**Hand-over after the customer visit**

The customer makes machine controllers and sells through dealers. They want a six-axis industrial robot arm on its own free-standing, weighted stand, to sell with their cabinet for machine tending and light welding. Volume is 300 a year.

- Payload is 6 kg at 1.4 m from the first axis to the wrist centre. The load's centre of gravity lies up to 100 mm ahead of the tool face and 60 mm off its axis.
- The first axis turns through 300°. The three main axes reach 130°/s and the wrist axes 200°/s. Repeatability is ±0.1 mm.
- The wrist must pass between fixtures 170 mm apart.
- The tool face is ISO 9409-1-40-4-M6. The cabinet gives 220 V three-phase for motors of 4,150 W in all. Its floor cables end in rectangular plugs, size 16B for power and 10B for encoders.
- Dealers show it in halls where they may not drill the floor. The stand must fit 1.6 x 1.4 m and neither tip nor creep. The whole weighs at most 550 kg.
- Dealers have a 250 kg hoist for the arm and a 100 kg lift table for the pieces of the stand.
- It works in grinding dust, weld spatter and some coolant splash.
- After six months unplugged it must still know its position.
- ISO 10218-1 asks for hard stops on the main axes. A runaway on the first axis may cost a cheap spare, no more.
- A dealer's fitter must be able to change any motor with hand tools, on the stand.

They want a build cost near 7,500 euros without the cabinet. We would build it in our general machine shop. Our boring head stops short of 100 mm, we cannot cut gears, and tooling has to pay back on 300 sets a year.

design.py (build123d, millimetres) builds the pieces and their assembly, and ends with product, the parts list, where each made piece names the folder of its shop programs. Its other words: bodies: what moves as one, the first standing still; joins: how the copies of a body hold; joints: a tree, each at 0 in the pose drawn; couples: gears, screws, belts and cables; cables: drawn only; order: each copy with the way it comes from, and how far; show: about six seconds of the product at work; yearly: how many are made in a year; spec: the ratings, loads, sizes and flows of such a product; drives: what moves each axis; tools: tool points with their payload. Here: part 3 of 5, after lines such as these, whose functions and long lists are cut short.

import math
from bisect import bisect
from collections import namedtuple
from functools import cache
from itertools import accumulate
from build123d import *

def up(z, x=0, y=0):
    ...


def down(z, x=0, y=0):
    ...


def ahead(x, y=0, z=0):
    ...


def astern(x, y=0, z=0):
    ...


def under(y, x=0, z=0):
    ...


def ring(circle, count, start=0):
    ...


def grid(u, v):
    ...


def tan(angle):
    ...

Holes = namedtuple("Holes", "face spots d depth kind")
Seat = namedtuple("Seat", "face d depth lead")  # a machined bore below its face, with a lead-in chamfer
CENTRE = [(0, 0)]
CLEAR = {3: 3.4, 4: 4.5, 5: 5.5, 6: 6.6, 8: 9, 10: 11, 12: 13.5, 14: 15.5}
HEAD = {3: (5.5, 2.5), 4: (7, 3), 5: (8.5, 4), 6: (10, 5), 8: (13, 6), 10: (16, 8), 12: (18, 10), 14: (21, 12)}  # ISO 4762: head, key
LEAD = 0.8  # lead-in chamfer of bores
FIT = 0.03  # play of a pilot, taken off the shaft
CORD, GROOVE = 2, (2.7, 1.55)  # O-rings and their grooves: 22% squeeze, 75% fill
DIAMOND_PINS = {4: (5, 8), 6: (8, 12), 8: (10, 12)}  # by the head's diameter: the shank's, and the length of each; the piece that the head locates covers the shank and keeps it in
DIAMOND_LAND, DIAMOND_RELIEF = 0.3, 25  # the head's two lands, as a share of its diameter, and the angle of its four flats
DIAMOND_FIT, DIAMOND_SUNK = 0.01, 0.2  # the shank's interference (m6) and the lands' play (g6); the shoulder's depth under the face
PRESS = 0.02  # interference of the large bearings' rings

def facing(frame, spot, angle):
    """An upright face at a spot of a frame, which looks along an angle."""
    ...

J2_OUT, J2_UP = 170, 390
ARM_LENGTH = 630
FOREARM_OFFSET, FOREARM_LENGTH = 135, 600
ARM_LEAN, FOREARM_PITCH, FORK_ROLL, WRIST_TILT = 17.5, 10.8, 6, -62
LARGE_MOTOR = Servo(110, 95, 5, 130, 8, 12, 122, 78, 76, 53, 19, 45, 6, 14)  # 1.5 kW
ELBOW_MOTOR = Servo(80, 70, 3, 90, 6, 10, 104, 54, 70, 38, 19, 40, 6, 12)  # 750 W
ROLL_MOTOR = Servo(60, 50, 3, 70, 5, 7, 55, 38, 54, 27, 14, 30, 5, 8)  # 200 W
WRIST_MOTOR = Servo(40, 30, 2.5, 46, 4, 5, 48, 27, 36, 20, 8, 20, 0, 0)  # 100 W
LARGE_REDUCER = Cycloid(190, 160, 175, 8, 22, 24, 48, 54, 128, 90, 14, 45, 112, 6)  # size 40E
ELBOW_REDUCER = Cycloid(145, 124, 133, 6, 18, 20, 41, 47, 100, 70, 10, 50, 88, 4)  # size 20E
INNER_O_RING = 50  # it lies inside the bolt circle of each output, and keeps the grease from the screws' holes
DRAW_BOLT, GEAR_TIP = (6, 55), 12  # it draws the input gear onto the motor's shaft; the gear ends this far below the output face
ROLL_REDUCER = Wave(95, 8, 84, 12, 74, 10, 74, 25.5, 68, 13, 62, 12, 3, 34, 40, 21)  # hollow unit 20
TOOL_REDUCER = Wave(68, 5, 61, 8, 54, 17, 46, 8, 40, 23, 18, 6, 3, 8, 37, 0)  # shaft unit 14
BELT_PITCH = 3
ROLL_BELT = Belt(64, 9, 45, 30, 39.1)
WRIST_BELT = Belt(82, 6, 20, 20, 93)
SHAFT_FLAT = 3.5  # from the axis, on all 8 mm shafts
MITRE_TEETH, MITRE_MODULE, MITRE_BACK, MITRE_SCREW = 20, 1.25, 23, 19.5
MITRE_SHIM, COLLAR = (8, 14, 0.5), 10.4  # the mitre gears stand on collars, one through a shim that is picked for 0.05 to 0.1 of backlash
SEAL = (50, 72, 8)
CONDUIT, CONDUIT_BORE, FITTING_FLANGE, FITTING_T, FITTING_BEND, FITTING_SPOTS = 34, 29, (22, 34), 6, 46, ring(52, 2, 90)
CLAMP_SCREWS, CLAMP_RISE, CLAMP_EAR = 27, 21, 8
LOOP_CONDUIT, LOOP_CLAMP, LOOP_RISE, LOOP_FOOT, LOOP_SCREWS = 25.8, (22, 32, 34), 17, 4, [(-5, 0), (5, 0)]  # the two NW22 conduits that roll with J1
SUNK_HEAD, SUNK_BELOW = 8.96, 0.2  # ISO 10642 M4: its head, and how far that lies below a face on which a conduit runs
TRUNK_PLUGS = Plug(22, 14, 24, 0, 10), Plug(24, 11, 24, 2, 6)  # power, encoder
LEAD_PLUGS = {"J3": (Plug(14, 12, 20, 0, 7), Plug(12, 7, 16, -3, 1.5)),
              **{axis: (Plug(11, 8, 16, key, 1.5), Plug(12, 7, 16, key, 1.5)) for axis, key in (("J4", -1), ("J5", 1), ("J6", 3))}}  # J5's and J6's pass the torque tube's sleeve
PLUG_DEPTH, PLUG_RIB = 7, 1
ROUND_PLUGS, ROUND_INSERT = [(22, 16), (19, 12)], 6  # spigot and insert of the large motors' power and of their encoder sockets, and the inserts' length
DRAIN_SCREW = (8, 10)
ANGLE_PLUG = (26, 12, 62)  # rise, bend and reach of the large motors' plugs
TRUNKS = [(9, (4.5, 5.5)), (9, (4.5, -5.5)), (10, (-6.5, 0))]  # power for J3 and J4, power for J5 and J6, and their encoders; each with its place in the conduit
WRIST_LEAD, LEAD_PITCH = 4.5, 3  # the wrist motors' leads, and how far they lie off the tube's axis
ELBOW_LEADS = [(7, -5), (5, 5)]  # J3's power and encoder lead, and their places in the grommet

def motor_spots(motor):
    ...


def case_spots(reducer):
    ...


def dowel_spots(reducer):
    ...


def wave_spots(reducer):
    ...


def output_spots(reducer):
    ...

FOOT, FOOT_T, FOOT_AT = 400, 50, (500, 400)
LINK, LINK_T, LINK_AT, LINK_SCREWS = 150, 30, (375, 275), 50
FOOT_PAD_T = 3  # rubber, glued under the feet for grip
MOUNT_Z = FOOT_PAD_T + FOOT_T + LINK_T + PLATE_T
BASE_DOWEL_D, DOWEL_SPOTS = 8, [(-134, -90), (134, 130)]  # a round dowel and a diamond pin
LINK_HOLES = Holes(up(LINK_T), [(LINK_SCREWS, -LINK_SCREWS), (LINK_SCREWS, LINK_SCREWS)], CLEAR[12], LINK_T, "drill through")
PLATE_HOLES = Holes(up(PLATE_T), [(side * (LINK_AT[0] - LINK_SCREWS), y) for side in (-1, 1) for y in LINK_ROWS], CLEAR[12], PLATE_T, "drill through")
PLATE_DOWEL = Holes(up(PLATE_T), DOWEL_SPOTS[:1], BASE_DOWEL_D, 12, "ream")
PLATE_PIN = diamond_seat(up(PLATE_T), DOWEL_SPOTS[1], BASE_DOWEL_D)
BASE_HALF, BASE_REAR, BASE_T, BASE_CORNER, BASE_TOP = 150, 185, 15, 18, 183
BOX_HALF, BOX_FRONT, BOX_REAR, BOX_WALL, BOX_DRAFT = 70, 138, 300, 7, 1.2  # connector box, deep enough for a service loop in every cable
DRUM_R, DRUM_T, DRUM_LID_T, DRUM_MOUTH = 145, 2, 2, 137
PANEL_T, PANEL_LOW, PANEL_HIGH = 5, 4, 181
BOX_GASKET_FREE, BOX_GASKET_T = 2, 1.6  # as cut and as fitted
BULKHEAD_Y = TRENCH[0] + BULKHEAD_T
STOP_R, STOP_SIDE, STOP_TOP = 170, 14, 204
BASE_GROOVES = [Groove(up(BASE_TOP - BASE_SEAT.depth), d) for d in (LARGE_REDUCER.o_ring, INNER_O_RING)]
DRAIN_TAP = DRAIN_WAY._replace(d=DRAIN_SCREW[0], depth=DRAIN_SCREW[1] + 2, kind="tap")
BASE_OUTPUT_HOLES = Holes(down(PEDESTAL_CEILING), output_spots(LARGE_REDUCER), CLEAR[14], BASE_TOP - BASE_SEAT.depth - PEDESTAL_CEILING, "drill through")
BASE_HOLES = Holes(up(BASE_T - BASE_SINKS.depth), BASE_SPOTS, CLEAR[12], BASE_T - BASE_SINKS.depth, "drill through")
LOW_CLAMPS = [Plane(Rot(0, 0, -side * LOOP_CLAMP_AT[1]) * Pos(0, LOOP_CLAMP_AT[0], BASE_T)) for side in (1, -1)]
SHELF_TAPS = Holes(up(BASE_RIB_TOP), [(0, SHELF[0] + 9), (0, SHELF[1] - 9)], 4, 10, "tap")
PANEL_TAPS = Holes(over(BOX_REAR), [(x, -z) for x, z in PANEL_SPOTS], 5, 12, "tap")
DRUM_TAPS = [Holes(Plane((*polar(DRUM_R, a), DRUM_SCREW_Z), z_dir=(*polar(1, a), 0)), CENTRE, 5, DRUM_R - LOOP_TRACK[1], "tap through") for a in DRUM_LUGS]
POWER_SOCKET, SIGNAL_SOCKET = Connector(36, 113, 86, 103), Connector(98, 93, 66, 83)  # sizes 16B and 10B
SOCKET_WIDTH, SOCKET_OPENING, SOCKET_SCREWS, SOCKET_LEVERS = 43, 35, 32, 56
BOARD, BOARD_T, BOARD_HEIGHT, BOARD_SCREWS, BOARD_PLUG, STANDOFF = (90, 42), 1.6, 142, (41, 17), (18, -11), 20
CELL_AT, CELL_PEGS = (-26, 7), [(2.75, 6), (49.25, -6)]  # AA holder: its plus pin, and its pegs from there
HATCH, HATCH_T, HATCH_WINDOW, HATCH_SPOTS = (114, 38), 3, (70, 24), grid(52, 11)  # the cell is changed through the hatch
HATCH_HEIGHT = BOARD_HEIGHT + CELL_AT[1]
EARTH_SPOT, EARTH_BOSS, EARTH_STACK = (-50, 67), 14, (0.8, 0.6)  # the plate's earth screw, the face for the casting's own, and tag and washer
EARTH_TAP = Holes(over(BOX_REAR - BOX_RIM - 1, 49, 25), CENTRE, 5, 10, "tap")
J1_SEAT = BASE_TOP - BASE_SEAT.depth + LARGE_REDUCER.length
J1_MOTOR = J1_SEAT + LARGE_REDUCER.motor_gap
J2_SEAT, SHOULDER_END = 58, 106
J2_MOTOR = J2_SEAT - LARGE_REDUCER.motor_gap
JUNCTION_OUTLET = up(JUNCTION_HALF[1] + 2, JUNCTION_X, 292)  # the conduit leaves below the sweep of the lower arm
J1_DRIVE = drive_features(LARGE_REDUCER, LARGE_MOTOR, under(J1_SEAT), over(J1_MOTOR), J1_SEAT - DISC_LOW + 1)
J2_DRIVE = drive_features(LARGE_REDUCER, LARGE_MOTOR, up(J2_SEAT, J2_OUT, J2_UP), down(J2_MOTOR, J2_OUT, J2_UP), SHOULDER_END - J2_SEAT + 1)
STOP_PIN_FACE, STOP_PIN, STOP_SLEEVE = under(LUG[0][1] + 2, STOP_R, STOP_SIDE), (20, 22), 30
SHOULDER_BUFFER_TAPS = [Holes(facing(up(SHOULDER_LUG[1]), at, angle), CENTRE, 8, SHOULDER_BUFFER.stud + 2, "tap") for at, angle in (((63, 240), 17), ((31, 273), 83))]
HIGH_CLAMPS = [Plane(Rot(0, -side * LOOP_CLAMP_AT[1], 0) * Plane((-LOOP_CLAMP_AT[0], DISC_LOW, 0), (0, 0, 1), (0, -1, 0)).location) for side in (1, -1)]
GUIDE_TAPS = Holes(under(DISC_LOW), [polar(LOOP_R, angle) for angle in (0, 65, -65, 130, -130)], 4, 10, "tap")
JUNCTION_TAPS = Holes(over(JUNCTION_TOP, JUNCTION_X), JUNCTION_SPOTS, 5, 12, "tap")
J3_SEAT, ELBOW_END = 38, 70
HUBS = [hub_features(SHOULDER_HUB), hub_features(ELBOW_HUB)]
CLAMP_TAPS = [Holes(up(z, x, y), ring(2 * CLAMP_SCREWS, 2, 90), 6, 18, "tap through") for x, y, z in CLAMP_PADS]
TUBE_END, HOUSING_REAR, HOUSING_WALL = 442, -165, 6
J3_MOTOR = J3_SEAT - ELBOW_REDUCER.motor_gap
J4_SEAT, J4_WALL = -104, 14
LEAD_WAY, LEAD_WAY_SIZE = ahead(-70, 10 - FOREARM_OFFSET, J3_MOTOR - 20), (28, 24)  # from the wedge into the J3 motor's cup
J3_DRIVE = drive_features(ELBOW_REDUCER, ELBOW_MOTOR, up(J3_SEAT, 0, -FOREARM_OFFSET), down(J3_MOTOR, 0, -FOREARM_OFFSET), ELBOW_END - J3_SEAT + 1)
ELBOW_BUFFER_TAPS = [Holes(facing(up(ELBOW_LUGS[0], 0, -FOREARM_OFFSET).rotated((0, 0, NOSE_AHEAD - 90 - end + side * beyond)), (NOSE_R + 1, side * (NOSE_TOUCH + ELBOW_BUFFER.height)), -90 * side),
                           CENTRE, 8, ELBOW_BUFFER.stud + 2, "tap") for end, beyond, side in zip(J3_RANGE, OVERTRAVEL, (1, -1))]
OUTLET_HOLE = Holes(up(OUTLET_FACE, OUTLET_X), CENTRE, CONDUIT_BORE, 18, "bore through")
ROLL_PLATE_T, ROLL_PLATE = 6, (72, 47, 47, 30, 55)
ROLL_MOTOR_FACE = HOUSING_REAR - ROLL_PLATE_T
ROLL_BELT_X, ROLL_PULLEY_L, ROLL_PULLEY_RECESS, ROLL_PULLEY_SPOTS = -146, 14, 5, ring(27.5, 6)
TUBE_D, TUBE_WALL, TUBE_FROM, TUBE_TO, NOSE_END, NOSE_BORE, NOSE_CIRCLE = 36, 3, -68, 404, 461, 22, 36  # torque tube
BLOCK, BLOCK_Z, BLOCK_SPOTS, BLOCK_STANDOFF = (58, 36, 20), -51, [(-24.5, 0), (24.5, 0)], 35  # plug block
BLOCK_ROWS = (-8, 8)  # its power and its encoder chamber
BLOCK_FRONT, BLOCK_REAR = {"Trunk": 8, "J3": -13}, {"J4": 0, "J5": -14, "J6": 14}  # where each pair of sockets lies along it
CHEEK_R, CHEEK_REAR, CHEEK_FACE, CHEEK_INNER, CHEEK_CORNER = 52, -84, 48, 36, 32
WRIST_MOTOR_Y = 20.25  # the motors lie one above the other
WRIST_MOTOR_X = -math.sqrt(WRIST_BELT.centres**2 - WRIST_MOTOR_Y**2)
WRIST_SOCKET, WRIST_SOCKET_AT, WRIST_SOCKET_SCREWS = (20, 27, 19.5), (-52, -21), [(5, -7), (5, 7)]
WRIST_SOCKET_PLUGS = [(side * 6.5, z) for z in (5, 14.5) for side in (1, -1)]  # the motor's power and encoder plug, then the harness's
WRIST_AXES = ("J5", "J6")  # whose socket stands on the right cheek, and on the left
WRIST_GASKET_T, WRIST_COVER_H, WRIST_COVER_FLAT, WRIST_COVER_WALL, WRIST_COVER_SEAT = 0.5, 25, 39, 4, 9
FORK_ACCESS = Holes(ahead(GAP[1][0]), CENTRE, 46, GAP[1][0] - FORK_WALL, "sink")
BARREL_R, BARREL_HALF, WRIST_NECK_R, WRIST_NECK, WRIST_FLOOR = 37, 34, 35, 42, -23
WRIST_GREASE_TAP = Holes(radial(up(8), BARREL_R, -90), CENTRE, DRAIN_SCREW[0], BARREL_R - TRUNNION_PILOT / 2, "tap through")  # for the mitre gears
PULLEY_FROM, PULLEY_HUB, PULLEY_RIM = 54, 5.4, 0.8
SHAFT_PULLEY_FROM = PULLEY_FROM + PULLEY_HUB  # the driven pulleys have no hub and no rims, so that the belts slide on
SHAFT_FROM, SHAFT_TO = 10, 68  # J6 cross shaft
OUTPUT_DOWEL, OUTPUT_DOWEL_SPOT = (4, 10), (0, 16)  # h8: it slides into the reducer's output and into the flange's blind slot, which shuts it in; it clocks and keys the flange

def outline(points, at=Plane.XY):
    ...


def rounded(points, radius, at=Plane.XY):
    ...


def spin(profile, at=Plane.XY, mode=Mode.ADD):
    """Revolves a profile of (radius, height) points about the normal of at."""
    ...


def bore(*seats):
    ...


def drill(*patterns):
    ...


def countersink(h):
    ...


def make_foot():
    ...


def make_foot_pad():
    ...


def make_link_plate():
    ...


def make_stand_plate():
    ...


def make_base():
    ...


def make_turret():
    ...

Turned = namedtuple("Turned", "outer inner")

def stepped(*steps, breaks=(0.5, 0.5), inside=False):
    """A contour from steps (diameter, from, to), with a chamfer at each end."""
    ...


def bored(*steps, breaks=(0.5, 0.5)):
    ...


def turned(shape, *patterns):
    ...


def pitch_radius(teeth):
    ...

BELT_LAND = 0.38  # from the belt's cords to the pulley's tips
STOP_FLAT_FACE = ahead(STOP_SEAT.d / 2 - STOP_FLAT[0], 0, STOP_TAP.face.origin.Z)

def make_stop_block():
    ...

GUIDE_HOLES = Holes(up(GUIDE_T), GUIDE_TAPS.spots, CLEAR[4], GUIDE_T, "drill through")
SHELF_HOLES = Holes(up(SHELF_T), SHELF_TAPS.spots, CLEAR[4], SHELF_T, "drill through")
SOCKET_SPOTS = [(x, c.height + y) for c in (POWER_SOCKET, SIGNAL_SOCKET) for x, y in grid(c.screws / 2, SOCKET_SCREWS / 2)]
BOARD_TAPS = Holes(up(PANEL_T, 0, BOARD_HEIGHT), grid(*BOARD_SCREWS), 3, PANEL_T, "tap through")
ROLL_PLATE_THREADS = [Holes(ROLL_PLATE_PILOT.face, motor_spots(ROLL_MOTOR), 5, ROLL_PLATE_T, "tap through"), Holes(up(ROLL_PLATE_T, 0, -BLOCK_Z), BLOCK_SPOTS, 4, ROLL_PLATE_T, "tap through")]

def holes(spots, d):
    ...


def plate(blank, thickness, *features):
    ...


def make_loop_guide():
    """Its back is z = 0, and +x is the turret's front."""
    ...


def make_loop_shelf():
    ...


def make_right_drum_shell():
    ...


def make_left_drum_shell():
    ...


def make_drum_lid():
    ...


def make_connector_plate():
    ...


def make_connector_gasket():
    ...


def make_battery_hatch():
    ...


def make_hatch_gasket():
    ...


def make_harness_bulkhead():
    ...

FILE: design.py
def make_battery_board():
    with BuildSketch() as blank:
        Rectangle(*BOARD)
        holes(grid(*BOARD_SCREWS), 3.2)
        holes([(CELL_AT[0] + x, CELL_AT[1] + y) for x, y in CELL_PEGS], 2.6)
    return plate(blank.sketch, BOARD_T)


# ---------------------------------------------------------------- bought: servo motors (flange face on z = 0, shaft along +z, sockets toward +x)
RUN = 0.3  # gap between the fixed and the turning parts of a bought unit
FLAT_PLUGS = (20, 12)  # length of the middle motors' power and encoder plug


def motor_section(m):
    """Square, with the corners cut away for the flange screws."""
    reach = m.circle / 2 / math.sqrt(2) - HEAD[m.screw][0] / 2 - 0.8
    with BuildSketch() as body:
        Rectangle(m.frame, m.frame)
        with GridLocations(2 * reach + m.frame, 2 * reach + m.frame, 2, 2):
            RectangleRounded(m.frame, m.frame, HEAD[m.screw][0] / 2, mode=Mode.SUBTRACT)
        fillet([v for v in body.vertices() if max(abs(v.X), abs(v.Y)) > m.frame / 2 - 0.1], 0.035 * m.frame)
        if m.frame >= ELBOW_MOTOR.frame:  # a sunk panel along each side
            with PolarLocations(m.frame / 2, 4):
                Rectangle(2, 0.35 * m.frame, mode=Mode.SUBTRACT)
    return body.sketch


def rotor_profile(m, gap):
    shaft, core, disc, end = m.shaft / 2 + gap, 0.24 * m.frame + gap, 0.28 * m.frame + gap, -m.stator - m.brake
    return [(0, m.shaft_l), (shaft, m.shaft_l), (shaft, -0.2 * m.stator + gap), (core, -0.2 * m.stator + gap), (core, -0.85 * m.stator - gap), (shaft, -0.85 * m.stator - gap),
            (shaft, end + 0.55 * m.brake + gap), (disc, end + 0.55 * m.brake + gap), (disc, end + 0.45 * m.brake - gap), (shaft, end + 0.45 * m.brake - gap),
            (shaft, end - 0.4 * m.cap_l - gap), (0, end - 0.4 * m.cap_l - gap)]


def motor_sockets(m):
    """Where the power and encoder leads meet the motor, and the way they leave."""
    end = -m.stator - m.brake
    if m is LARGE_MOTOR:  # round sockets
        return [((m.frame / 2 + m.plug, 0, end + 58), (1, 0, 0)), ((m.cap / 2 + m.plug, 0, end - m.cap_l + 20), (1, 0, 0))]
    if m.plug:  # flat plugs that face the flange
        return [((m.frame / 2 + m.plug / 2, 9, end + 26), (0, 0, 1)), ((m.frame / 2 + m.plug / 2, -9, end - 4), (0, 0, 1))]
    return [((m.frame / 2, 0, end + 14), (1, 0, 0)), ((m.frame / 2, 0, end - 4), (1, 0, 0))]


def round_socket(tip, length, size):
    spigot, insert = (d / 2 for d in size)
    spin([(0, -length - 4), (13, -length - 4), (13, 3 - length), (spigot, 3 - length), (spigot, 0), (insert, 0), (insert, -ROUND_INSERT), (0, -ROUND_INSERT)], Plane(tip, z_dir=(1, 0, 0)))


def make_angle_plug(size):
    """It stands on its socket at z = 0, and the cable leaves along +x."""
    (rise, bend, reach), collar, insert = ANGLE_PLUG, size[0] / 2 - PRESS, size[1] / 2 - 0.1
    with BuildPart() as plug:
        spin([(0, 0.5 - ROUND_INSERT), (insert, 0.5 - ROUND_INSERT), (insert, 0), (collar, 0), (collar, -8), (collar + 2, -8), (collar + 2, rise - bend - 2), (10, rise - bend), (0, rise - bend)])
        revolve(Face(Wire.make_circle(10, up(rise - bend))), Axis((bend, 0, rise - bend), (0, 1, 0)), 90)
        spin([(0, bend), (10, bend), (10, reach - 26), (12, reach - 24), (12, reach - 10), (9, reach - 9), (9, reach - 2), (7, reach), (0, reach)], ahead(0, 0, rise))
    return plug.part


def make_motor(m):
    with BuildPart() as motor:
        extrude(rounded(grid(m.frame / 2, m.frame / 2), max(5, 0.1 * m.frame), down(0)), m.flange, (0, 0, -1))
        extrude(motor_section(m), m.stator, (0, 0, -1))
        chamfer(motor.faces().sort_by(Axis.Z)[0].outer_wire().edges(), 0.008 * m.frame)
        spin([(0, 0), (m.pilot / 2 - FIT / 2, 0), (m.pilot / 2 - FIT / 2, m.pilot_l - 0.5), (m.pilot / 2 - 0.5, m.pilot_l), (0, m.pilot_l)])
        drill(Holes(up(0), motor_spots(m), CLEAR[m.screw], m.flange, "drill through"))
        spin(rotor_profile(m, RUN), mode=Mode.SUBTRACT)
    return motor.part


def make_brake(m):
    tip = motor_sockets(m)[0][0]
    with BuildPart() as brake:
        extrude(Pos(0, 0, -m.stator) * motor_section(m), m.brake, (0, 0, -1))
        chamfer(brake.faces().sort_by(Axis.Z)[0].edges(), 0.02 * m.frame)
        if m is LARGE_MOTOR:
            round_socket(tip, m.plug, ROUND_PLUGS[0])
        elif m.plug:
            with Locations((m.frame / 2 + m.plug, *tip[1:])):
                Box(m.plug + 2, 16, FLAT_PLUGS[0], align=(Align.MAX, Align.CENTER, Align.MAX))
        spin(rotor_profile(m, RUN), mode=Mode.SUBTRACT)
    return brake.part


def make_encoder(m):
    end, tip = -m.stator - m.brake, motor_sockets(m)[1][0]
    with BuildPart() as cap:
        spin([(0, end), (m.cap / 2 + 0.5, end), (m.cap / 2, end - 0.92 * m.cap_l), (0.46 * m.cap, end - m.cap_l), (0, end - m.cap_l)])
        if m.plug:  # ears with the cap's screws
            ears, half, screw = (0.35 * m.cap_l, 0.45, 0.39) if m is LARGE_MOTOR else (0.15 * m.cap_l, 0.42, 0.365)
            extrude(rounded(grid(half * m.cap, half * m.cap), 0.09 * m.cap, down(end)), ears, (0, 0, -1))
            with Locations(down(end - ears)), Locations(*grid(screw * m.cap, screw * m.cap)):
                Cylinder(0.035 * m.cap, 2, align=(Align.CENTER, Align.CENTER, Align.MIN))
        if m is LARGE_MOTOR:
            round_socket(tip, m.plug, ROUND_PLUGS[1])
        else:
            with Locations((m.frame / 2 + m.plug, tip[1], end - 4 * bool(m.plug))):
                Box(m.plug + 9, 12, FLAT_PLUGS[1], align=(Align.MAX, Align.CENTER, Align.MAX))
        spin(rotor_profile(m, RUN), mode=Mode.SUBTRACT)
    return cap.part


def shaft_flat(end):
    with Locations((SHAFT_FLAT, 0, end)):
        Box(2, 8, 26.5, align=(Align.MIN, Align.CENTER, Align.CENTER), mode=Mode.SUBTRACT)


def shaft_taps(m):
    """The thread for the draw bolt, in the shafts that carry an input gear."""
    return [Holes(up(m.shaft_l), CENTRE, DRAW_BOLT[0], 16, "thread")] if m in (LARGE_MOTOR, ELBOW_MOTOR) else []


def make_rotor(m):
    with BuildPart() as rotor:
        spin(rotor_profile(m, 0))
        chamfer(rotor.faces().sort_by(Axis.Z)[-1].edges(), 0.5)
        if m.key:
            with Locations((m.shaft / 2, 0, m.shaft_l - 3)):
                Box(m.key - 1, m.key, m.shaft_l - m.pilot_l - 10, align=(Align.CENTER, Align.CENTER, Align.MAX))
        else:
            shaft_flat(m.shaft_l)
        drill(*shaft_taps(m))
    return rotor.part


def keyed_bore(m, low, high):
    with Locations((0, 0, low)):
        Cylinder(m.shaft / 2 + 0.005, high - low, align=(Align.CENTER, Align.CENTER, Align.MIN), mode=Mode.SUBTRACT)
        if m.key:
            Box(m.shaft / 2 + m.key / 2 - 0.2, m.key + 0.02, high - low, align=(Align.MIN, Align.CENTER, Align.MIN), mode=Mode.SUBTRACT)


# ---------------------------------------------------------------- bought: reducers (seat on z = 0, output toward +z)
O_RING_Z = -9


def make_cycloid_case(r):
    pilot, bore_r = r.pilot / 2 - FIT / 2, r.out / 2 + RUN
    low, high, floor = O_RING_Z - GROOVE[0] / 2, O_RING_Z + GROOVE[0] / 2, r.pilot / 2 - GROOVE[1]
    with BuildPart() as case:
        spin([(bore_r, -r.pilot_l), (pilot - 1, -r.pilot_l), (pilot, 1 - r.pilot_l), (pilot, low), (floor, low), (floor, high), (pilot, high), (pilot, 0), (r.flange / 2, 0),
              (r.flange / 2, r.flange_l), (pilot - 1, r.flange_l), (pilot - 1, r.body_l - 1), (pilot - 2, r.body_l), (bore_r, r.body_l),
              (bore_r, 16), (bore_r - 6, 16), (bore_r - 6, 4), (bore_r, 4)])
        drill(Holes(down(0), case_spots(r), CLEAR[r.screw], r.flange_l, "drill through"), Holes(up(r.flange_l), dowel_spots(r), r.dowel, r.flange_l, "ream through"))
    return case.part


def input_profile(r, m, gap):
    hub, start = m.shaft / 2 + 6.5 + gap, m.pilot_l + 2 - r.motor_gap
    end = m.shaft_l + 6 - r.motor_gap + gap
    tip = r.length - GEAR_TIP
    pinion = [(10 + gap, end), (10 + gap, r.length), (0, r.length)] if gap else [(7, end), (7, tip - 14), (10, tip - 14), (10, tip - 1), (9, tip), (0, tip)]
    return [(0, start), (hub, start), (hub, end), *pinion]


def output_taps(r):
    return Holes(up(r.length), output_spots(r), r.out_screw, {3: 7, 4: 9.5, 10: 19, 14: 25}[r.out_screw], "thread")


def make_cycloid_output(r, m):
    out = r.out / 2 - FIT / 2
    with BuildPart() as carrier:
        spin([(0, 1 - r.pilot_l), (out, 1 - r.pilot_l), (out, 4 - RUN), (out - 6, 4 - RUN), (out - 6, 16 + RUN), (out, 16 + RUN), (out, r.length - LEAD), (out - LEAD, r.length), (0, r.length)])
        spin(input_profile(r, m, RUN), mode=Mode.SUBTRACT)
        drill(output_taps(r))
    return carrier.part


def make_input_gear(r, m):
    with BuildPart() as gear:
        spin(input_profile(r, m, 0))
        keyed_bore(m, -r.motor_gap, m.shaft_l - r.motor_gap)
        bore(Seat(down(m.pilot_l + 2 - r.motor_gap), m.shaft, 2, LEAD))
        drill(Holes(up(r.length), CENTRE, CLEAR[DRAW_BOLT[0]], r.length + r.motor_gap, "drill through"))
    return gear.part


def wave_input_profile(r, gap):
    if r.bore:
        inner, end = 0 if gap else r.bore / 2, r.shaft / 2 - FIT / 2 + gap
        return [(inner, -r.shaft_l), (end, -r.shaft_l), (end, 9.5 - r.shaft_l + gap), (13 + gap, 9.5 - r.shaft_l + gap), (13 + gap, -12 - gap), (25 + gap, -12 - gap), (25 + gap, -2 + gap),
                (13 + gap, -2 + gap), (13 + gap, r.length - 0.5 + 2 * gap), (inner, r.length - 0.5 + 2 * gap)]
    shaft, cam = r.shaft / 2 + gap, 0.3 * r.front + gap
    collar, step = (COLLAR / 2 + gap, MITRE_BACK + MITRE_SHIM[2] - WRIST_NECK - r.flange_l) if r is TOOL_REDUCER else (shaft + 0.5, -r.flange_l - r.back_l)
    return [(0, -r.shaft_l), (shaft, -r.shaft_l), (shaft, step - gap), (collar, step - gap), (collar, -3 - gap), (cam, -3 - gap), (cam, gap), (shaft, gap), (shaft, 5 + gap), (0, 5 + gap)]


def make_wave_case(r):
    front, back = r.front / 2 - FIT / 2, r.back / 2 - FIT / 2
    rear = [(0, -r.flange_l - r.back_l), (back - 0.5, -r.flange_l - r.back_l), (back, 0.5 - r.flange_l - r.back_l), (back, -r.flange_l)] if r.back else [(0, -r.flange_l)]
    with BuildPart() as case:
        spin([*rear, (r.flange / 2, -r.flange_l), (r.flange / 2, -0.4), (r.flange / 2 - 0.4, 0), (front, 0), (front, r.front_l - 0.5), (front - 0.5, r.front_l),
              (r.out / 2 + RUN, r.front_l), (r.out / 2 + RUN, 2 - RUN), (0, 2 - RUN)])
        if r is TOOL_REDUCER:  # heads of the screws that hold its bearing
            with Locations(up(r.front_l)), PolarLocations(r.front / 2 - 2.4, 12):
                Cylinder(1.8, 2, align=(Align.CENTER, Align.CENTER, Align.MIN))
        spin(wave_input_profile(r, RUN), mode=Mode.SUBTRACT)
        drill(Holes(up(0), wave_spots(r), CLEAR[3], r.flange_l, "drill through"))
    return case.part


def make_wave_output(r):
    out = r.out / 2 - FIT / 2
    with BuildPart() as output:
        spin([(0, 2), (out, 2), (out, r.length - 0.5), (out - 0.5, r.length), (0, r.length)])
        spin(wave_input_profile(r, RUN), mode=Mode.SUBTRACT)
        drill(output_taps(r))
        if r is TOOL_REDUCER:
            drill(Holes(up(r.length), [OUTPUT_DOWEL_SPOT], OUTPUT_DOWEL[0], OUTPUT_DOWEL[1] / 2, "drill"))
    return output.part


ROLL_INPUT_TAPS = Holes(down(-ROLL_REDUCER.shaft_l), ROLL_PULLEY_SPOTS, 3, 8.5, "thread")


def make_wave_input(r):
    with BuildPart() as shaft:
        spin(wave_input_profile(r, 0))
        drill(ROLL_INPUT_TAPS) if r.bore else shaft_flat(-r.shaft_l)
    return shaft.part


# ---------------------------------------------------------------- bought: belts, pulleys, mitre gears, bearings and seals
Pulley = namedtuple("Pulley", "teeth hub hub_l rim face motor")
WRIST_PULLEY = Pulley(WRIST_BELT.driver, 15, PULLEY_HUB, PULLEY_RIM, 7, WRIST_MOTOR)
ROLL_MOTOR_PULLEY = Pulley(ROLL_BELT.driver, 24, 7.6, 1.2, 10.3, ROLL_MOTOR)
BELT_BACK, BELT_TOOTH = 0.8, [(0.35, 1.15), (0.7, 0.85), (0.9, 0)]  # HTD 3M


def belt_middle(p):
    return p.hub_l + p.rim + p.face / 2


def pulley_screw(p):
    """The set screw bears on the flat, or on the shaft beside the key."""
    way = (0, 1, 0) if p.motor.key else (1, 0, 0)
    start = p.motor.shaft / 2 if p.motor.key else SHAFT_FLAT
    return Holes(Plane(Vector(0, 0, p.hub_l / 2) + Vector(way) * (p.hub / 2), z_dir=way), CENTRE, 4 if p.motor.key else 3, p.hub / 2 - start, "thread")


def make_pulley(p):
    tip, length = pitch_radius(p.teeth) - BELT_LAND, p.hub_l + 2 * p.rim + p.face
    with BuildPart() as pulley:
        with BuildSketch(up(p.hub_l + p.rim)):
            Circle(tip)
            holes(ring(2 * tip - 0.6, p.teeth), 2)
        extrude(amount=p.face)
        spin([(0, 0), (p.hub / 2, 0), (p.hub / 2, p.hub_l), (tip + 1.9, p.hub_l), (tip + 1.9, p.hub_l + p.rim), (0, p.hub_l + p.rim)])
        spin([(0, length - p.rim), (tip + 1.9, length - p.rim), (tip + 1.9, length), (0, length)])
        keyed_bore(p.motor, 0, length)
        drill(pulley_screw(p)._replace(depth=p.hub / 2))
    return pulley.part


SHAFT_PULLEY_R, SHAFT_PULLEY_L = pitch_radius(WRIST_BELT.driven) - BELT_LAND, SHAFT_TO - SHAFT_PULLEY_FROM
SHAFT_PULLEY_TAP = Holes(ahead(SHAFT_FLAT + 4, 0, SHAFT_PULLEY_L / 2), CENTRE, 3, 4, "thread")  # the set screw ends below the teeth


def make_shaft_pulley():
    with BuildPart() as pulley:
        with BuildSketch():
            Circle(SHAFT_PULLEY_R)
            holes(ring(2 * SHAFT_PULLEY_R - 0.6, WRIST_BELT.driven), 2)
        extrude(amount=SHAFT_PULLEY_L)
        keyed_bore(WRIST_MOTOR, 0, SHAFT_PULLEY_L)
        drill(SHAFT_PULLEY_TAP._replace(face=SHAFT_PULLEY_TAP.face.offset(2), depth=SHAFT_PULLEY_R))
    return pulley.part


def belt_point(b, s, h):
    """The point s along the loop, clockwise from the top of the driven pulley, and h outside the cords."""
    r1, r2 = pitch_radius(b.driven), pitch_radius(b.driver)
    a = math.asin((r1 - r2) / b.centres)
    run, wrap = b.centres * math.cos(a), r2 * (math.pi - 2 * a)
    if s < run:
        return (r1 + h) * math.sin(a) + s * math.cos(a), (r1 + h) * math.cos(a) - s * math.sin(a)
    if s < run + wrap:
        t = math.pi / 2 - a - (s - run) / r2
        return b.centres + (r2 + h) * math.cos(t), (r2 + h) * math.sin(t)
    if s < 2 * run + wrap:
        return b.centres + (r2 + h) * math.sin(a) - (s - run - wrap) * math.cos(a), -(r2 + h) * math.cos(a) - (s - run - wrap) * math.sin(a)
    t = a - math.pi / 2 - (s - 2 * run - wrap) / r1
    return (r1 + h) * math.cos(t), (r1 + h) * math.sin(t)


def belt_phases(b):
    """The angles at which the driven and the driving pulley have a groove under a tooth."""
    teeth = [belt_point(b, (k + 0.5) * BELT_PITCH, 0) for k in range(b.teeth)]
    (x1, y1), (x2, y2) = min(teeth), max(teeth)
    return math.degrees(math.atan2(y1, x1)), math.degrees(math.atan2(y2, x2 - b.centres))


def make_belt(b):
    tooth = [(-u, depth) for u, depth in BELT_TOOTH[::-1]] + BELT_TOOTH
    inside = [belt_point(b, (k + 0.5) * BELT_PITCH + u, -BELT_LAND - depth) for k in range(b.teeth) for u, depth in tooth]
    r1, r2 = pitch_radius(b.driven) + BELT_BACK, pitch_radius(b.driver) + BELT_BACK
    a = math.asin((r1 - r2) / b.centres)
    (x1, y1), (x2, y2) = (r1 * math.sin(a), r1 * math.cos(a)), (b.centres + r2 * math.sin(a), r2 * math.cos(a))
    with BuildPart() as belt:
        with BuildSketch(up(-b.width / 2)):
            with BuildLine():
                Line((x1, y1), (x2, y2))
                ThreePointArc((x2, y2), (b.centres + r2, 0), (x2, -y2))
                Line((x2, -y2), (x1, -y1))
                ThreePointArc((x1, -y1), (-r1, 0), (x1, y1))
            make_face()
            Polygon(*inside[::-1], align=None, mode=Mode.SUBTRACT)
        extrude(amount=b.width)
    return belt.part


MITRE_TAP = Holes(Plane((10, 0, MITRE_SCREW), z_dir=(1, 0, 0)), CENTRE, 4, 6, "thread")


def make_mitre_gear():
    """Apex at the origin, back face at MITRE_BACK, a tooth toward +x."""
    m, pitch, root2 = MITRE_MODULE, MITRE_MODULE * MITRE_TEETH / 2, math.sqrt(2)
    cone, small = pitch * root2, 1 - 6 / (pitch * root2)
    involute = lambda angle: math.tan(angle) - angle
    base = cone * math.cos(math.radians(20))
    flank = [(h, (cone + h) * ((math.pi * m / 2 - 0.16) / (2 * cone) + involute(math.radians(20)) - involute(math.acos(min(1, base / (cone + h)))))) for h in (-1.6 * m, -0.8 * m, -0.3 * m, 0.3 * m, 0.95 * m)]
    heel = [Vector(pitch + h / root2, side * w, pitch - h / root2) for side in (1, -1) for h, w in flank[::side]]
    root = (pitch - 1.3 * m / root2, pitch + 1.3 * m / root2)
    with BuildPart() as gear:
        spin([(0, small * root[1]), (small * root[0], small * root[1]), root, (10, root[1] + 1.4), (10, MITRE_BACK), (0, MITRE_BACK)])
        with PolarLocations(0, MITRE_TEETH):
            add(Solid.make_loft([Wire.make_polygon([p * share for p in heel]) for share in (0.995, small + 0.005)], True))
        keyed_bore(WRIST_MOTOR, 0, MITRE_BACK)
        drill(MITRE_TAP._replace(depth=10))
    return gear.part


def make_bearing_ring(size, outer):
    d, big, width = size
    middle = d + 0.32 * (big - d)
    low, high = (middle / 2 + 0.1, big / 2) if outer else (d / 2, middle / 2)
    with BuildPart() as race:
        spin([(low, 0), (high, 0), (high, width), (low, width)])
        chamfer(race.edges().filter_by(GeomType.CIRCLE).group_by(SortBy.RADIUS)[-1 if outer else 0], 0.3)
    return race.part


def make_shaft_seal():
    lip, case, width = SEAL[0] / 2 - 0.3, SEAL[1] / 2, SEAL[2]
    with BuildPart() as seal:
        spin([(case, 0), (case, width), (lip + 1.5, width), (lip, 2), (lip + 2.5, 1), (lip + 3.5, width - 2), (case - 2, width - 2), (case - 2, 0)])
    return seal.part


def make_o_ring(bore_d):
    with BuildPart() as o_ring:
        Torus((bore_d + CORD) / 2, CORD / 2)
    return o_ring.part


# ---------------------------------------------------------------- bought: fasteners and cable fittings


def hex_socket(top, key, depth):
    extrude(up(top) * Face(Wire.make_polygon([(x, y, 0) for x, y in ring(key / math.cos(math.pi / 6), 6)])), depth, (0, 0, -1), mode=Mode.SUBTRACT)


def shank(d, length):
    tip = min(0.12 * d, 0.6)
    return [(0, -length), (d / 2 - tip, -length), (d / 2, tip - length), (d / 2, 0)]


def make_cap_screw(d, length):
    head, key = HEAD[d]
    with BuildPart() as screw:
        spin([*shank(d, length), (head / 2, 0), (head / 2, 0.9 * d), (head / 2 - 0.09 * d, d), (0, d)])
        hex_socket(d, key, 0.55 * d)
    return screw.part


def make_button_screw():
    with BuildPart() as screw:
        spin([*shank(5, 12), (4.75, 0), (4.75, 0.4), (4.3, 1.1), (3.2, 2.1), (1.9, 2.75), (0, 2.75)])
        hex_socket(2.75, 3, 1.6)
    return screw.part


def make_sunk_screw(length):
    with BuildPart() as screw:
        spin([*shank(4, length)[:-1], (2, 2 - SUNK_HEAD / 2), (SUNK_HEAD / 2, 0), (0, 0)])
        hex_socket(0, 2.5, 1.5)
    return screw.part


def make_set_screw(d, length):
    with BuildPart() as screw:
        spin([*shank(d, length), (0, 0)])
        hex_socket(0, d / 2, 0.39 * length)
    return screw.part


def make_dowel(d, length):
    with BuildPart() as dowel:
        spin([(0, 0), (0.4 * d, 0), (d / 2, 0.1 * d), (d / 2, length - 0.1 * d), (0.4 * d, length), (0, length)])
    return dowel.part


def make_diamond_pin(d):
    """A round shank, and a smaller head that bears on two lands, toward +y and -y, and leaves room along x."""
    shank, length = DIAMOND_PINS[d]
    foot, r, land = (shank + DIAMOND_FIT) / 2, (d - DIAMOND_FIT) / 2, DIAMOND_LAND * d / 2
    rim = math.sqrt(r * r - land * land)
    relief = [(land, -rim), (d, -rim), (d, rim), (land, rim), (land + rim * tan(DIAMOND_RELIEF), 0)]
    with BuildPart() as pin:
        spin([(0, 0), (foot - 0.3, 0), (foot, 0.5), (foot, length), (r, length), (r, 2 * length - 0.1 * d), (0.4 * d, 2 * length), (0, 2 * length)])
        for turn in (0, 180):
            extrude(Rot(0, 0, turn) * outline(relief, up(length)), length, (0, 0, 1), mode=Mode.SUBTRACT)
    return pin.part


def make_eye_bolt():
    with BuildPart() as bolt:
        spin([*shank(12, 20.5), (15, 0), (15, 4.5), (3.4, 10), (0, 10)])
        with Locations(Location((0, 0, 26.5), (90, 0, 0))):
            Torus(21, 6)
    return bolt.part


def make_washer(bore_d, d, thickness):
    return turned(Turned([(d, 0), (d, thickness)], [(bore_d, 0), (bore_d, thickness)]))


def make_stop_sleeve():
    (d, length), grip = STOP_PIN, 0.4
    return turned(Turned(stepped((STOP_SLEEVE, 0, length), breaks=(0, 1.5)), bored((d - grip, 0, length), breaks=(1.2, 0))))


def make_buffer(b):
    with BuildPart() as buffer:
        spin([*shank(8, b.stud), (b.d / 2, 0), (b.d / 2, b.height - 1), (b.d / 2 - 1, b.height), (0, b.height)])
    return buffer.part


Standoff = namedtuple("Standoff", "d flats length stud")
BOARD_STANDOFF, PLUG_STANDOFF = Standoff(3, 5.5, STANDOFF, PANEL_T), Standoff(4, 7, BLOCK_STANDOFF, ROLL_PLATE_T)


def standoff_tap(s):
    return Holes(up(s.length), CENTRE, s.d, 2 * s.d, "thread")


def make_standoff(s):
    with BuildPart() as standoff:
        with BuildSketch():
            RegularPolygon(s.flats / 2, 6, major_radius=False)
        extrude(amount=s.length)
        spin([*shank(s.d, s.stud), (0, 0)])
        drill(standoff_tap(s))
    return standoff.part


def make_gland():
    with BuildPart() as gland:
        with BuildSketch():
            RegularPolygon(9.5, 6, major_radius=False)
        extrude(amount=3.5)
        spin([(0, -8), (8, -8), (8, 3.5), (7.6, 3.5), (7.6, 5.5), (10.6, 5.5), (10.6, 19), (10, 20), (7.6, 25), (0, 25)])
        Hole(5)
    return gland.part


FITTING_MOUTHS = [up(FITTING_T), ahead(FITTING_BEND, 0, FITTING_T + FITTING_BEND)]  # straight, and swept toward +x


def make_conduit_fitting(swept):
    bend, mouth = Axis((FITTING_BEND, 0, FITTING_T), (0, 1, 0)), FITTING_MOUTHS[swept]
    with BuildPart() as fitting:
        extrude(rounded(grid(*FITTING_FLANGE), 10), FITTING_T, (0, 0, 1))
        spin([(0, 0), (CONDUIT / 2 + 4, 0), (CONDUIT / 2 + 4, 16), (CONDUIT / 2 + 0.3, 16), (CONDUIT / 2 + 0.3, 3), (0, 3)], mouth)
        if swept:
            revolve(Face(Wire.make_circle(CONDUIT / 2 + 2, up(FITTING_T)), [Wire.make_circle(CONDUIT_BORE / 2, up(FITTING_T))]), bend, 90)
        bore(Seat(up(FITTING_T), CONDUIT_BORE, FITTING_T, 0), Seat(mouth.offset(3), CONDUIT_BORE, 3, 0))
        drill(Holes(up(FITTING_T), FITTING_SPOTS, CLEAR[5], FITTING_T, "drill through"))
    return fitting.part

def make_conduit_guide():
    with BuildPart() as clamp:
        with BuildSketch(ahead(0)):
            Rectangle(2 * CLAMP_SCREWS + 14, CLAMP_EAR, align=(Align.CENTER, Align.MIN))
            Rectangle(CONDUIT + 7, CLAMP_RISE, align=(Align.CENTER, Align.MIN))
            with Locations((0, CLAMP_RISE)):
                Circle(CONDUIT / 2 + 3.5)
                Circle(CONDUIT / 2 + 0.4, mode=Mode.SUBTRACT)
        extrude(amount=10, both=True)
        drill(Holes(up(CLAMP_EAR), CLAMP_TAPS[0].spots, CLEAR[6], CLAMP_EAR, "drill through"))
    return clamp.part


def make_loop_clamp():
    """Its lid snaps shut over the conduit and the screws, and is drawn shut"""
    (length, width, height), foot = LOOP_CLAMP, Holes(up(LOOP_FOOT), LOOP_SCREWS, CLEAR[4], LOOP_FOOT, "drill through")
    with BuildPart() as clamp:
        extrude(rounded(grid(length / 2, width / 2), 3), height, (0, 0, 1))
        drill(Holes(ahead(length / 2, 0, LOOP_RISE), CENTRE, LOOP_CONDUIT, length, "drill through"), Holes(up(height), LOOP_SCREWS, SUNK_HEAD + 2 * SUNK_BELOW, height - LOOP_FOOT, "drill"), foot)
        countersink(foot)
    return clamp.part


SOCKET_FLANGE, SOCKET_TAIL = 5, 15


def make_socket(c):
    with BuildPart() as socket:
        extrude(rounded(grid(c.length / 2, SOCKET_WIDTH / 2), 4), SOCKET_FLANGE, (0, 0, 1))
        extrude(rounded(grid(c.length / 2 - 10, SOCKET_WIDTH / 2), 4), 29, (0, 0, 1))
        extrude(rounded(grid(c.length / 2 - 14, SOCKET_WIDTH / 2 - 4), 2, up(29)), 14, (0, 0, -1), mode=Mode.SUBTRACT)
        extrude(rounded(grid(c.opening / 2 - 4, SOCKET_OPENING / 2 - 2), 2, down(0)), SOCKET_TAIL, (0, 0, -1))
        for turn in (0, 180):  # locking levers on their pins
            pin, end, side, at = c.length / 2 - 24, c.length / 2 + 2, SOCKET_LEVERS / 2, Plane(Rot(0, 0, turn))
            extrude(outline([(pin - 6, -side), (end, -side), (end, side), (pin - 6, side), (pin - 6, side - 2), (end - 2, side - 2), (end - 2, 2 - side), (pin - 6, 2 - side)], at.offset(10)), 16, (0, 0, 1))
            for way in (1, -1):
                spin([(0, 0), (3, 0), (3, side - SOCKET_WIDTH / 2), (0, side - SOCKET_WIDTH / 2)], facing(at.offset(16), (pin, way * (SOCKET_WIDTH / 2 - 1)), 90 * way))
        with Locations(up(15)), GridLocations(9, 9, round(c.opening / 11), 3):  # contacts
            Cylinder(1.3, 10, align=(Align.CENTER, Align.CENTER, Align.MIN))
        drill(Holes(up(SOCKET_FLANGE), grid(c.screws / 2, SOCKET_SCREWS / 2), CLEAR[4], SOCKET_FLANGE, "drill through"))
    return socket.part


PLUGS = {"Trunk": TRUNK_PLUGS, **LEAD_PLUGS}
BLOCK_SOCKETS = {name: [face(z, u, v) for v in BLOCK_ROWS] for face, z, row in ((down, 0, BLOCK_FRONT), (up, BLOCK[2], BLOCK_REAR)) for name, u in row.items()}
WRIST_SOCKETS = [astern(-WRIST_SOCKET[0] / 2, y, z) for y, z in WRIST_SOCKET_PLUGS]
WRIST_SOCKET_FOOT = 6


def keyed(size, at, tight=0):
    """A plug's section, with one corner cut off and the slot for its socket's rib."""
    u, v, left, right = size.width / 2 - tight, size.height / 2 - tight, size.key - PLUG_RIB / 2, size.key + PLUG_RIB / 2
    floor = size.rib - size.height / 2
    return outline([(-u, -v), (left, -v), (left, floor), (right, floor), (right, -v), (u, -v), (u, v - 2), (u - 2, v), (-u, v)], at)


def make_plug(size):
    """The socket's mouth is z = 0, and the lead leaves along +z."""
    with BuildPart() as plug:
        extrude(keyed(size, up(-PLUG_DEPTH)), PLUG_DEPTH + 1, (0, 0, 1))
        chamfer(plug.faces().sort_by(Axis.Z)[0].edges(), 0.4)
        extrude(outline(grid(size.width / 2, size.height / 2), up(1)), size.length - PLUG_DEPTH - 1, (0, 0, 1))
    return plug.part


def sink_socket(face, size):
    extrude(keyed(size, face, FIT / 2), PLUG_DEPTH, -face.z_dir, mode=Mode.SUBTRACT)


def make_plug_block():
    with BuildPart() as block:
        extrude(rounded(grid(BLOCK[0] / 2, BLOCK[1] / 2), 3), BLOCK[2], (0, 0, 1))
        for name, faces in BLOCK_SOCKETS.items():
            for face, size in zip(faces, PLUGS[name]):
                sink_socket(face, size)
        drill(Holes(up(BLOCK[2]), BLOCK_SPOTS, CLEAR[4], BLOCK[2], "drill through"))
    return block.part


def make_wrist_socket(axis):
    length, width, height = WRIST_SOCKET
    with BuildPart() as socket:
        extrude(outline(grid(length / 2, width / 2)), height, (0, 0, 1))
        for face, size in zip(WRIST_SOCKETS, 2 * PLUGS[axis]):
            sink_socket(face, size)
        drill(Holes(up(height), WRIST_SOCKET_SCREWS, 6, height - WRIST_SOCKET_FOOT, "drill"), Holes(up(WRIST_SOCKET_FOOT), WRIST_SOCKET_SCREWS, CLEAR[3], WRIST_SOCKET_FOOT, "drill through"))
    return socket.part


def make_earth_tag():
    with BuildPart() as tag:
        with BuildSketch():
            Circle(4.5)
            Rectangle(4, 14, align=(Align.CENTER, Align.MAX))
            holes(CENTRE, 5.3)
        extrude(amount=EARTH_STACK[0])
        with Locations((0, -11, 0)):
            Box(4, 6, 4, align=(Align.CENTER, Align.CENTER, Align.MIN))
    return tag.part


def make_trunk_grommet():
    r = CONDUIT_BORE / 2
    with BuildPart() as grommet:
        spin([(0, -8), (r - 1, -8), (r + 0.3, -6), (r + 0.3, 0), (0, 0)])
        drill(*[Holes(up(0), [at], d, 8, "drill through") for d, at in TRUNKS])
    return grommet.part


def make_wrist_grommet():
    r = NOSE_BORE / 2
    with BuildPart() as grommet:
        spin([(0, 0), (r - 0.5, 0), (r + 0.4, 1), (r + 0.4, ROLL_PLATE_T), (0, ROLL_PLATE_T)])
        drill(Holes(up(ROLL_PLATE_T), grid(LEAD_PITCH, LEAD_PITCH), WRIST_LEAD, ROLL_PLATE_T, "drill through"))
    return grommet.part


def make_lead_grommet():
    with BuildPart() as grommet:
        extrude(rounded(grid(LEAD_WAY_SIZE[0] / 2 + 0.6, LEAD_WAY_SIZE[1] / 2 + 0.6), 8.6), 5, both=True)
        drill(*[Holes(up(5), [(u, 0)], d, 10, "drill through") for d, u in ELBOW_LEADS])
    return grommet.part


def make_hole_plug():
    r = FORK_ACCESS.d / 2
    with BuildPart() as plug:
        spin([(0, 0.6), (r - 1.5, 0.6), (r - 1.5, -4.7), (r - 0.1, -4.7), (r + 0.6, -3.9), (r + 0.2, -3.9), (r + 0.2, 0.6), (r + 2, 0.6), (r + 2, 1.5), (r + 1, 2), (0, 2)])
    return plug.part


# ---------------------------------------------------------------- where the links stand
BASE = Pos(0, 0, MOUNT_Z)
TURRET = BASE * Plane((0, 0, 0), (0, -1, 0), (-1, 0, 0)).location
ARM = TURRET * Pos(J2_OUT, J2_UP, 0) * Rot(0, 0, 90 - ARM_LEAN)
J3_ANGLE = FOREARM_PITCH + ARM_LEAN  # up from square to the lower arm
HOUSING = ARM * Pos(ARM_LENGTH, 0, 0) * Rot(0, 0, J3_ANGLE - 90) * Pos(0, FOREARM_OFFSET, 0)
TUBE = HOUSING * Rot(FORK_ROLL, 0, 0)
FORK = TUBE * Pos(FOREARM_LENGTH, 0, 0)
WRIST = FORK * Rot(0, 0, WRIST_TILT)
RIGHT, LEFT = SIDES = [FORK, FORK * Rot(180, 0, 0)]


def on(frame, face, lift=0, turn=0):
    return frame * face.offset(lift).location * Rot(0, 0, turn)


def each(frame, pattern, grip=0):
    """One place for each hole of a pattern, grip above its face."""
    return [on(frame, pattern.face, grip) * Pos(u, v) for u, v in pattern.spots]


def spread(place, spots, lift=0):
    return [place * Pos(u, v, lift) for u, v in spots]


FOOT_PADS = [Pos(x * FOOT_AT[0], y * FOOT_AT[1]) for x, y in grid(1, 1)]
FEET = [Pos(x * FOOT_AT[0], y * FOOT_AT[1], FOOT_PAD_T + FOOT_T * (x != y)) * Rot(180 * (y < 0), 180 * (x < 0), 0) for x, y in grid(1, 1)]
LINKS = [Pos(x * LINK_AT[0], y * LINK_AT[1], FOOT_PAD_T + FOOT_T) * Rot(0, 0, 180 * (x < 0)) for x, y in grid(1, 1)]
STAND_PLATE = Pos(0, 0, FOOT_PAD_T + FOOT_T + LINK_T)
PANEL_Y = BOX_REAR + BOX_GASKET_T + PANEL_T
PANEL = on(BASE, under(PANEL_Y))
HATCH_AT = PANEL * Pos(0, HATCH_HEIGHT, -BOX_GASKET_T - HATCH_T)
BOARD_AT = PANEL * Pos(0, BOARD_HEIGHT, PANEL_T + STANDOFF + BOARD_T) * Rot(0, 180, 0)
EARTHS = [PANEL * Pos(*EARTH_SPOT, PANEL_T), on(BASE, EARTH_TAP.face)]
LOOP_CLAMPS = [*[on(BASE, face) for face in LOW_CLAMPS], *[on(TURRET, face) for face in HIGH_CLAMPS]]
GUIDE_AT, SHELF_AT = on(TURRET, GUIDE_TAPS.face), on(BASE, SHELF_TAPS.face)
STOP_PIN_AT, STOP_BLOCK_AT = on(TURRET, STOP_PIN_FACE), BASE * Pos(STOP_SIDE, STOP_R)
BOX_GASKET_LIFT = (BOX_GASKET_T - BOX_GASKET_FREE) / 2
SOCKETS = [on(PANEL, down(0, 0, c.height)) for c in (POWER_SOCKET, SIGNAL_SOCKET)]
LID = on(TURRET, JUNCTION_TAPS.face, BOX_GASKET_T)
FITTINGS = [on(TURRET, JUNCTION_OUTLET, turn=-90), on(HOUSING, OUTLET_HOLE.face)]
LARGE_CASES = [on(TURRET, J1_DRIVE["pilot"].face), on(TURRET, J2_DRIVE["pilot"].face)]
LARGE_OUTPUTS = [on(BASE, down(J1_SEAT)), on(ARM, up(J2_SEAT))]
LARGE_MOTORS = [on(TURRET, under(J1_MOTOR), turn=180), on(TURRET, up(J2_MOTOR, J2_OUT, J2_UP), turn=-90)]
ANGLE_PLUGS = [on(motor, ahead(*tip), turn=turn) for motor, turn in zip(LARGE_MOTORS, (0, 180)) for tip, _ in motor_sockets(LARGE_MOTOR)]
TRUNK_GROMMETS = [FITTINGS[0], FITTINGS[1] * Rot(0, 0, -90)]
ELBOW_CASE, ELBOW_OUTPUT = on(HOUSING, J3_DRIVE["pilot"].face), on(ARM, up(J3_SEAT, ARM_LENGTH))
ELBOW_MOTOR_AT = on(HOUSING, up(J3_MOTOR, 0, -FOREARM_OFFSET), turn=180)
INPUT_GEARS = [place * Pos(0, 0, r.motor_gap) for place, r in zip((*LARGE_MOTORS, ELBOW_MOTOR_AT), (LARGE_REDUCER, LARGE_REDUCER, ELBOW_REDUCER))]
DRAW_BOLTS = [place * Pos(0, 0, r.length - GEAR_TIP) for place, r in zip(INPUT_GEARS, (LARGE_REDUCER, LARGE_REDUCER, ELBOW_REDUCER))]
SHOULDER_BUFFERS, ELBOW_BUFFERS = [on(TURRET, taps.face) for taps in SHOULDER_BUFFER_TAPS], [on(HOUSING, taps.face) for taps in ELBOW_BUFFER_TAPS]
DRAINS = [on(BASE, DRAIN_TAP.face, -0.5), *[place for hub in HUBS for place in each(ARM, hub["fixture"])], on(WRIST, WRIST_GREASE_TAP.face, -0.5)]
ALONG_TUBE, ALONG_WRIST = on(TUBE, ahead(0)), on(WRIST, ahead(0))
ROLL_PLATE_AT = on(HOUSING, astern(HOUSING_REAR))
BLOCK_AT = on(ROLL_PLATE_AT, ROLL_PLATE_THREADS[1].face, BLOCK_STANDOFF)
WRIST_SOCKETS_AT = [side * Pos(*WRIST_SOCKET_AT, CHEEK_FACE) for side in SIDES]
BLOCK_PLUGS = {name: [on(BLOCK_AT, face) for face in faces] for name, faces in BLOCK_SOCKETS.items()}
WRIST_PLUGS = {axis: [on(place, face) for face in WRIST_SOCKETS] for axis, place in zip(WRIST_AXES, WRIST_SOCKETS_AT)}
ROLL_PHASES, WRIST_PHASES = belt_phases(ROLL_BELT), belt_phases(WRIST_BELT)
ROLL_BELT_AT = on(HOUSING, ahead(ROLL_BELT_X), turn=90)
ROLL_INPUT = on(HOUSING, ahead(J4_SEAT), turn=90 + ROLL_PHASES[0])
ROLL_PULLEY_AT = ROLL_INPUT * Pos(0, 0, ROLL_PULLEY_RECESS - ROLL_PULLEY_L - ROLL_REDUCER.shaft_l)
ROLL_MOTOR_BODY = on(HOUSING, ahead(ROLL_MOTOR_FACE, 0, ROLL_BELT.centres), turn=-90)
ROLL_ROTOR = ROLL_MOTOR_BODY * Rot(0, 0, 180 + ROLL_PHASES[1])
ROLL_MOTOR_PULLEY_AT = ROLL_ROTOR * Pos(0, 0, ROLL_BELT_X - ROLL_MOTOR_FACE - belt_middle(ROLL_MOTOR_PULLEY))
BELT_ANGLE = math.degrees(math.atan2(WRIST_MOTOR_Y, WRIST_MOTOR_X))
WRIST_MOTORS = [on(side, up(CHEEK_FACE, WRIST_MOTOR_X, WRIST_MOTOR_Y), turn=180) for side in SIDES]
WRIST_ROTORS = [place * Rot(0, 0, BELT_ANGLE + WRIST_PHASES[1] - 180) for place in WRIST_MOTORS]
CROSS_SHAFT, TILT_SHAFT = [side * Rot(0, 0, BELT_ANGLE + WRIST_PHASES[0]) for side in SIDES]
SHAFT_PULLEYS = [place * Pos(0, 0, SHAFT_PULLEY_FROM) for place in (CROSS_SHAFT, TILT_SHAFT)]
WRIST_PULLEYS = [place * Pos(0, 0, PULLEY_FROM - CHEEK_FACE) for place in WRIST_ROTORS]
PULLEY_SCREWS = [*[on(place, SHAFT_PULLEY_TAP.face) for place in SHAFT_PULLEYS], *[on(place, pulley_screw(WRIST_PULLEY).face) for place in WRIST_PULLEYS]]
TOOL_SHAFT = ALONG_WRIST * Rot(0, 0, 180 / MITRE_TEETH - (BELT_ANGLE + WRIST_PHASES[0] - WRIST_TILT))
TOOL_SEAT = Pos(0, 0, WRIST_NECK + TOOL_REDUCER.flange_l)
WRIST_COVERS = [side * Pos(0, 0, CHEEK_FACE + WRIST_GASKET_T) for side in SIDES]
MOTOR_O_RING = [LARGE_MOTOR.pilot, J3_DRIVE["o_ring"].d]
CASE_O_RING = [r.pilot - 3 for r in (LARGE_REDUCER, ELBOW_REDUCER)]
O_RING_LIFT = GROOVE[1] - CORD / 2


def copies(piece, places):
    return [place * piece for place in places]


def diamond_pins(d, frame, *seats, toward=(0, 0)):
    """Each stands on the floor of its seat, with its flats toward the pilot or dowel that centres the piece."""
    return copies(make_diamond_pin(d), [each(frame, seat, -seat.depth)[0] * Rot(0, 0, math.degrees(math.atan2(v - toward[1], u - toward[0]))) for seat in seats for u, v in seat.spots])


def screws(d, length, places):
    return copies(make_cap_screw(d, length), places)


def plugs(name, k):
    """Power plugs (k = 0) or encoder plugs: the one on the block, and for the wrist's axes the motor's and the harness's on their socket."""
    return copies(make_plug(PLUGS[name][k]), [BLOCK_PLUGS[name][k], *WRIST_PLUGS.get(name, [])[k::2]])


if __name__ == "__main__":
    assembly = Compound(children=[
        *copies(make_foot_pad(), FOOT_PADS),  # Foot pad
        *copies(make_foot(), FEET),  # Foot
        *copies(make_link_plate(), LINKS),  # Link plate
        *screws(12, 50, [p for link in LINKS for p in each(link, LINK_HOLES)]),  # Link screw
        STAND_PLATE * make_stand_plate(),  # Stand plate-1
        *screws(12, 40, each(STAND_PLATE, PLATE_HOLES)),  # Plate screw
        *copies(make_dowel(BASE_DOWEL_D, 24), each(STAND_PLATE, PLATE_DOWEL, -11.5)),  # Base dowel
        *diamond_pins(BASE_DOWEL_D, STAND_PLATE, PLATE_PIN, toward=DOWEL_SPOTS[0]),  # Base diamond pin
        BASE * make_base(),  # Base-1
        *screws(12, 30, each(BASE, BASE_HOLES)),  # Base screw
        BASE * make_right_drum_shell(),  # Right drum shell-1
        BASE * make_left_drum_shell(),  # Left drum shell-1
        *copies(make_drum_lid(), [on(BASE, up(BASE_TOP), turn=turn) for turn in (0, 180)]),  # Drum lid
        *copies(make_button_screw(), [on(BASE, taps.face, DRUM_T) for taps in DRUM_TAPS]),  # Drum screw
        STOP_BLOCK_AT * make_stop_block(),  # Stop block-1
        on(STOP_BLOCK_AT, STOP_FLAT_FACE, 16) * make_set_screw(8, 16),  # Stop block screw-1
        *copies(make_set_screw(*DRAIN_SCREW), DRAINS),  # Drain screw
        *copies(make_loop_clamp(), LOOP_CLAMPS),  # Loop clamp
        *copies(make_sunk_screw(12), [p for clamp in LOOP_CLAMPS for p in spread(clamp, LOOP_SCREWS, LOOP_FOOT - SUNK_BELOW)]),  # Loop clamp screw
        SHELF_AT * make_loop_shelf(),  # Loop shelf-1
        *copies(make_sunk_screw(16), each(SHELF_AT, SHELF_HOLES, -SUNK_BELOW)),  # Loop shelf screw
        GUIDE_AT * make_loop_guide(),  # Loop guide-1
        *copies(make_sunk_screw(12), each(GUIDE_AT, GUIDE_HOLES, -SUNK_BELOW)),  # Loop guide screw
        on(BASE, under(BULKHEAD_Y)) * make_harness_bulkhead(),  # Harness bulkhead-1
        PANEL * Pos(0, 0, PANEL_T + BOX_GASKET_LIFT) * make_connector_gasket(),  # Connector gasket-1
        PANEL * make_connector_plate(),  # Connector plate-1
        *screws(5, 16, each(BASE, PANEL_TAPS, PANEL_T + BOX_GASKET_T)),  # Connector plate screw
        SOCKETS[0] * make_socket(POWER_SOCKET),  # Power socket-1
        SOCKETS[1] * make_socket(SIGNAL_SOCKET),  # Encoder socket-1
        *screws(4, 10, [on(PANEL, down(-SOCKET_FLANGE, x, y)) for x, y in SOCKET_SPOTS]),  # Socket screw
        HATCH_AT * make_battery_hatch(),  # Battery hatch-1
        HATCH_AT * Pos(0, 0, HATCH_T + BOX_GASKET_LIFT) * make_hatch_gasket(),  # Hatch gasket-1
        *screws(4, 10, [on(HATCH_AT, down(0, x, y)) for x, y in HATCH_SPOTS]),  # Hatch screw
        *copies(make_standoff(BOARD_STANDOFF), each(PANEL, BOARD_TAPS)),  # Standoff
        BOARD_AT * make_battery_board(),  # Battery board-1
        *screws(3, 6, each(PANEL, BOARD_TAPS, STANDOFF + BOARD_T)),  # Board screw
        *copies(make_washer(5.3, 10, EARTH_STACK[1]), EARTHS),  # Earth washer
        *copies(make_earth_tag(), [p * Pos(0, 0, EARTH_STACK[1]) for p in EARTHS]),  # Earth tag
        *screws(5, 10, [p * Pos(0, 0, sum(EARTH_STACK)) for p in EARTHS]),  # Earth screw
        TURRET * make_turret(),  # Turret-1
        *diamond_pins(LARGE_REDUCER.dowel, TURRET, J1_DRIVE["pin"], J2_DRIVE["pin"]),  # Large case diamond pin
        *copies(make_cycloid_case(LARGE_REDUCER), LARGE_CASES),  # Large reducer case
        *copies(make_cycloid_output(LARGE_REDUCER, LARGE_MOTOR), LARGE_OUTPUTS),  # Large reducer output
        *copies(make_input_gear(LARGE_REDUCER, LARGE_MOTOR), INPUT_GEARS[:2]),  # Large input gear
        *screws(*DRAW_BOLT, DRAW_BOLTS),  # Input gear screw
        *copies(make_o_ring(LARGE_REDUCER.o_ring), [on(BASE, BASE_GROOVES[0].face, -O_RING_LIFT), on(ARM, HUBS[0]["o_ring"].face, -O_RING_LIFT)]),  # Large output O-ring
        *copies(make_o_ring(INNER_O_RING), [on(BASE, BASE_GROOVES[1].face, -O_RING_LIFT), *[on(ARM, hub["inner_o_ring"].face, -O_RING_LIFT) for hub in HUBS]]),  # Inner output O-ring
        *copies(make_o_ring(CASE_O_RING[0]), [p * Pos(0, 0, O_RING_Z) for p in LARGE_CASES]),  # Large reducer O-ring
        *screws(8, 40, [p for drive in (J1_DRIVE, J2_DRIVE) for p in each(TURRET, drive["case"], LARGE_REDUCER.flange_l)]),  # Large case screw
        *screws(14, 40, each(BASE, BASE_OUTPUT_HOLES) + each(ARM, HUBS[0]["holes"])),  # Large output screw
        *copies(make_motor(LARGE_MOTOR), LARGE_MOTORS),  # Large motor
        *copies(make_brake(LARGE_MOTOR), LARGE_MOTORS),  # Large motor brake
        *copies(make_encoder(LARGE_MOTOR), LARGE_MOTORS),  # Large motor encoder
        *copies(make_rotor(LARGE_MOTOR), LARGE_MOTORS),  # Large motor rotor
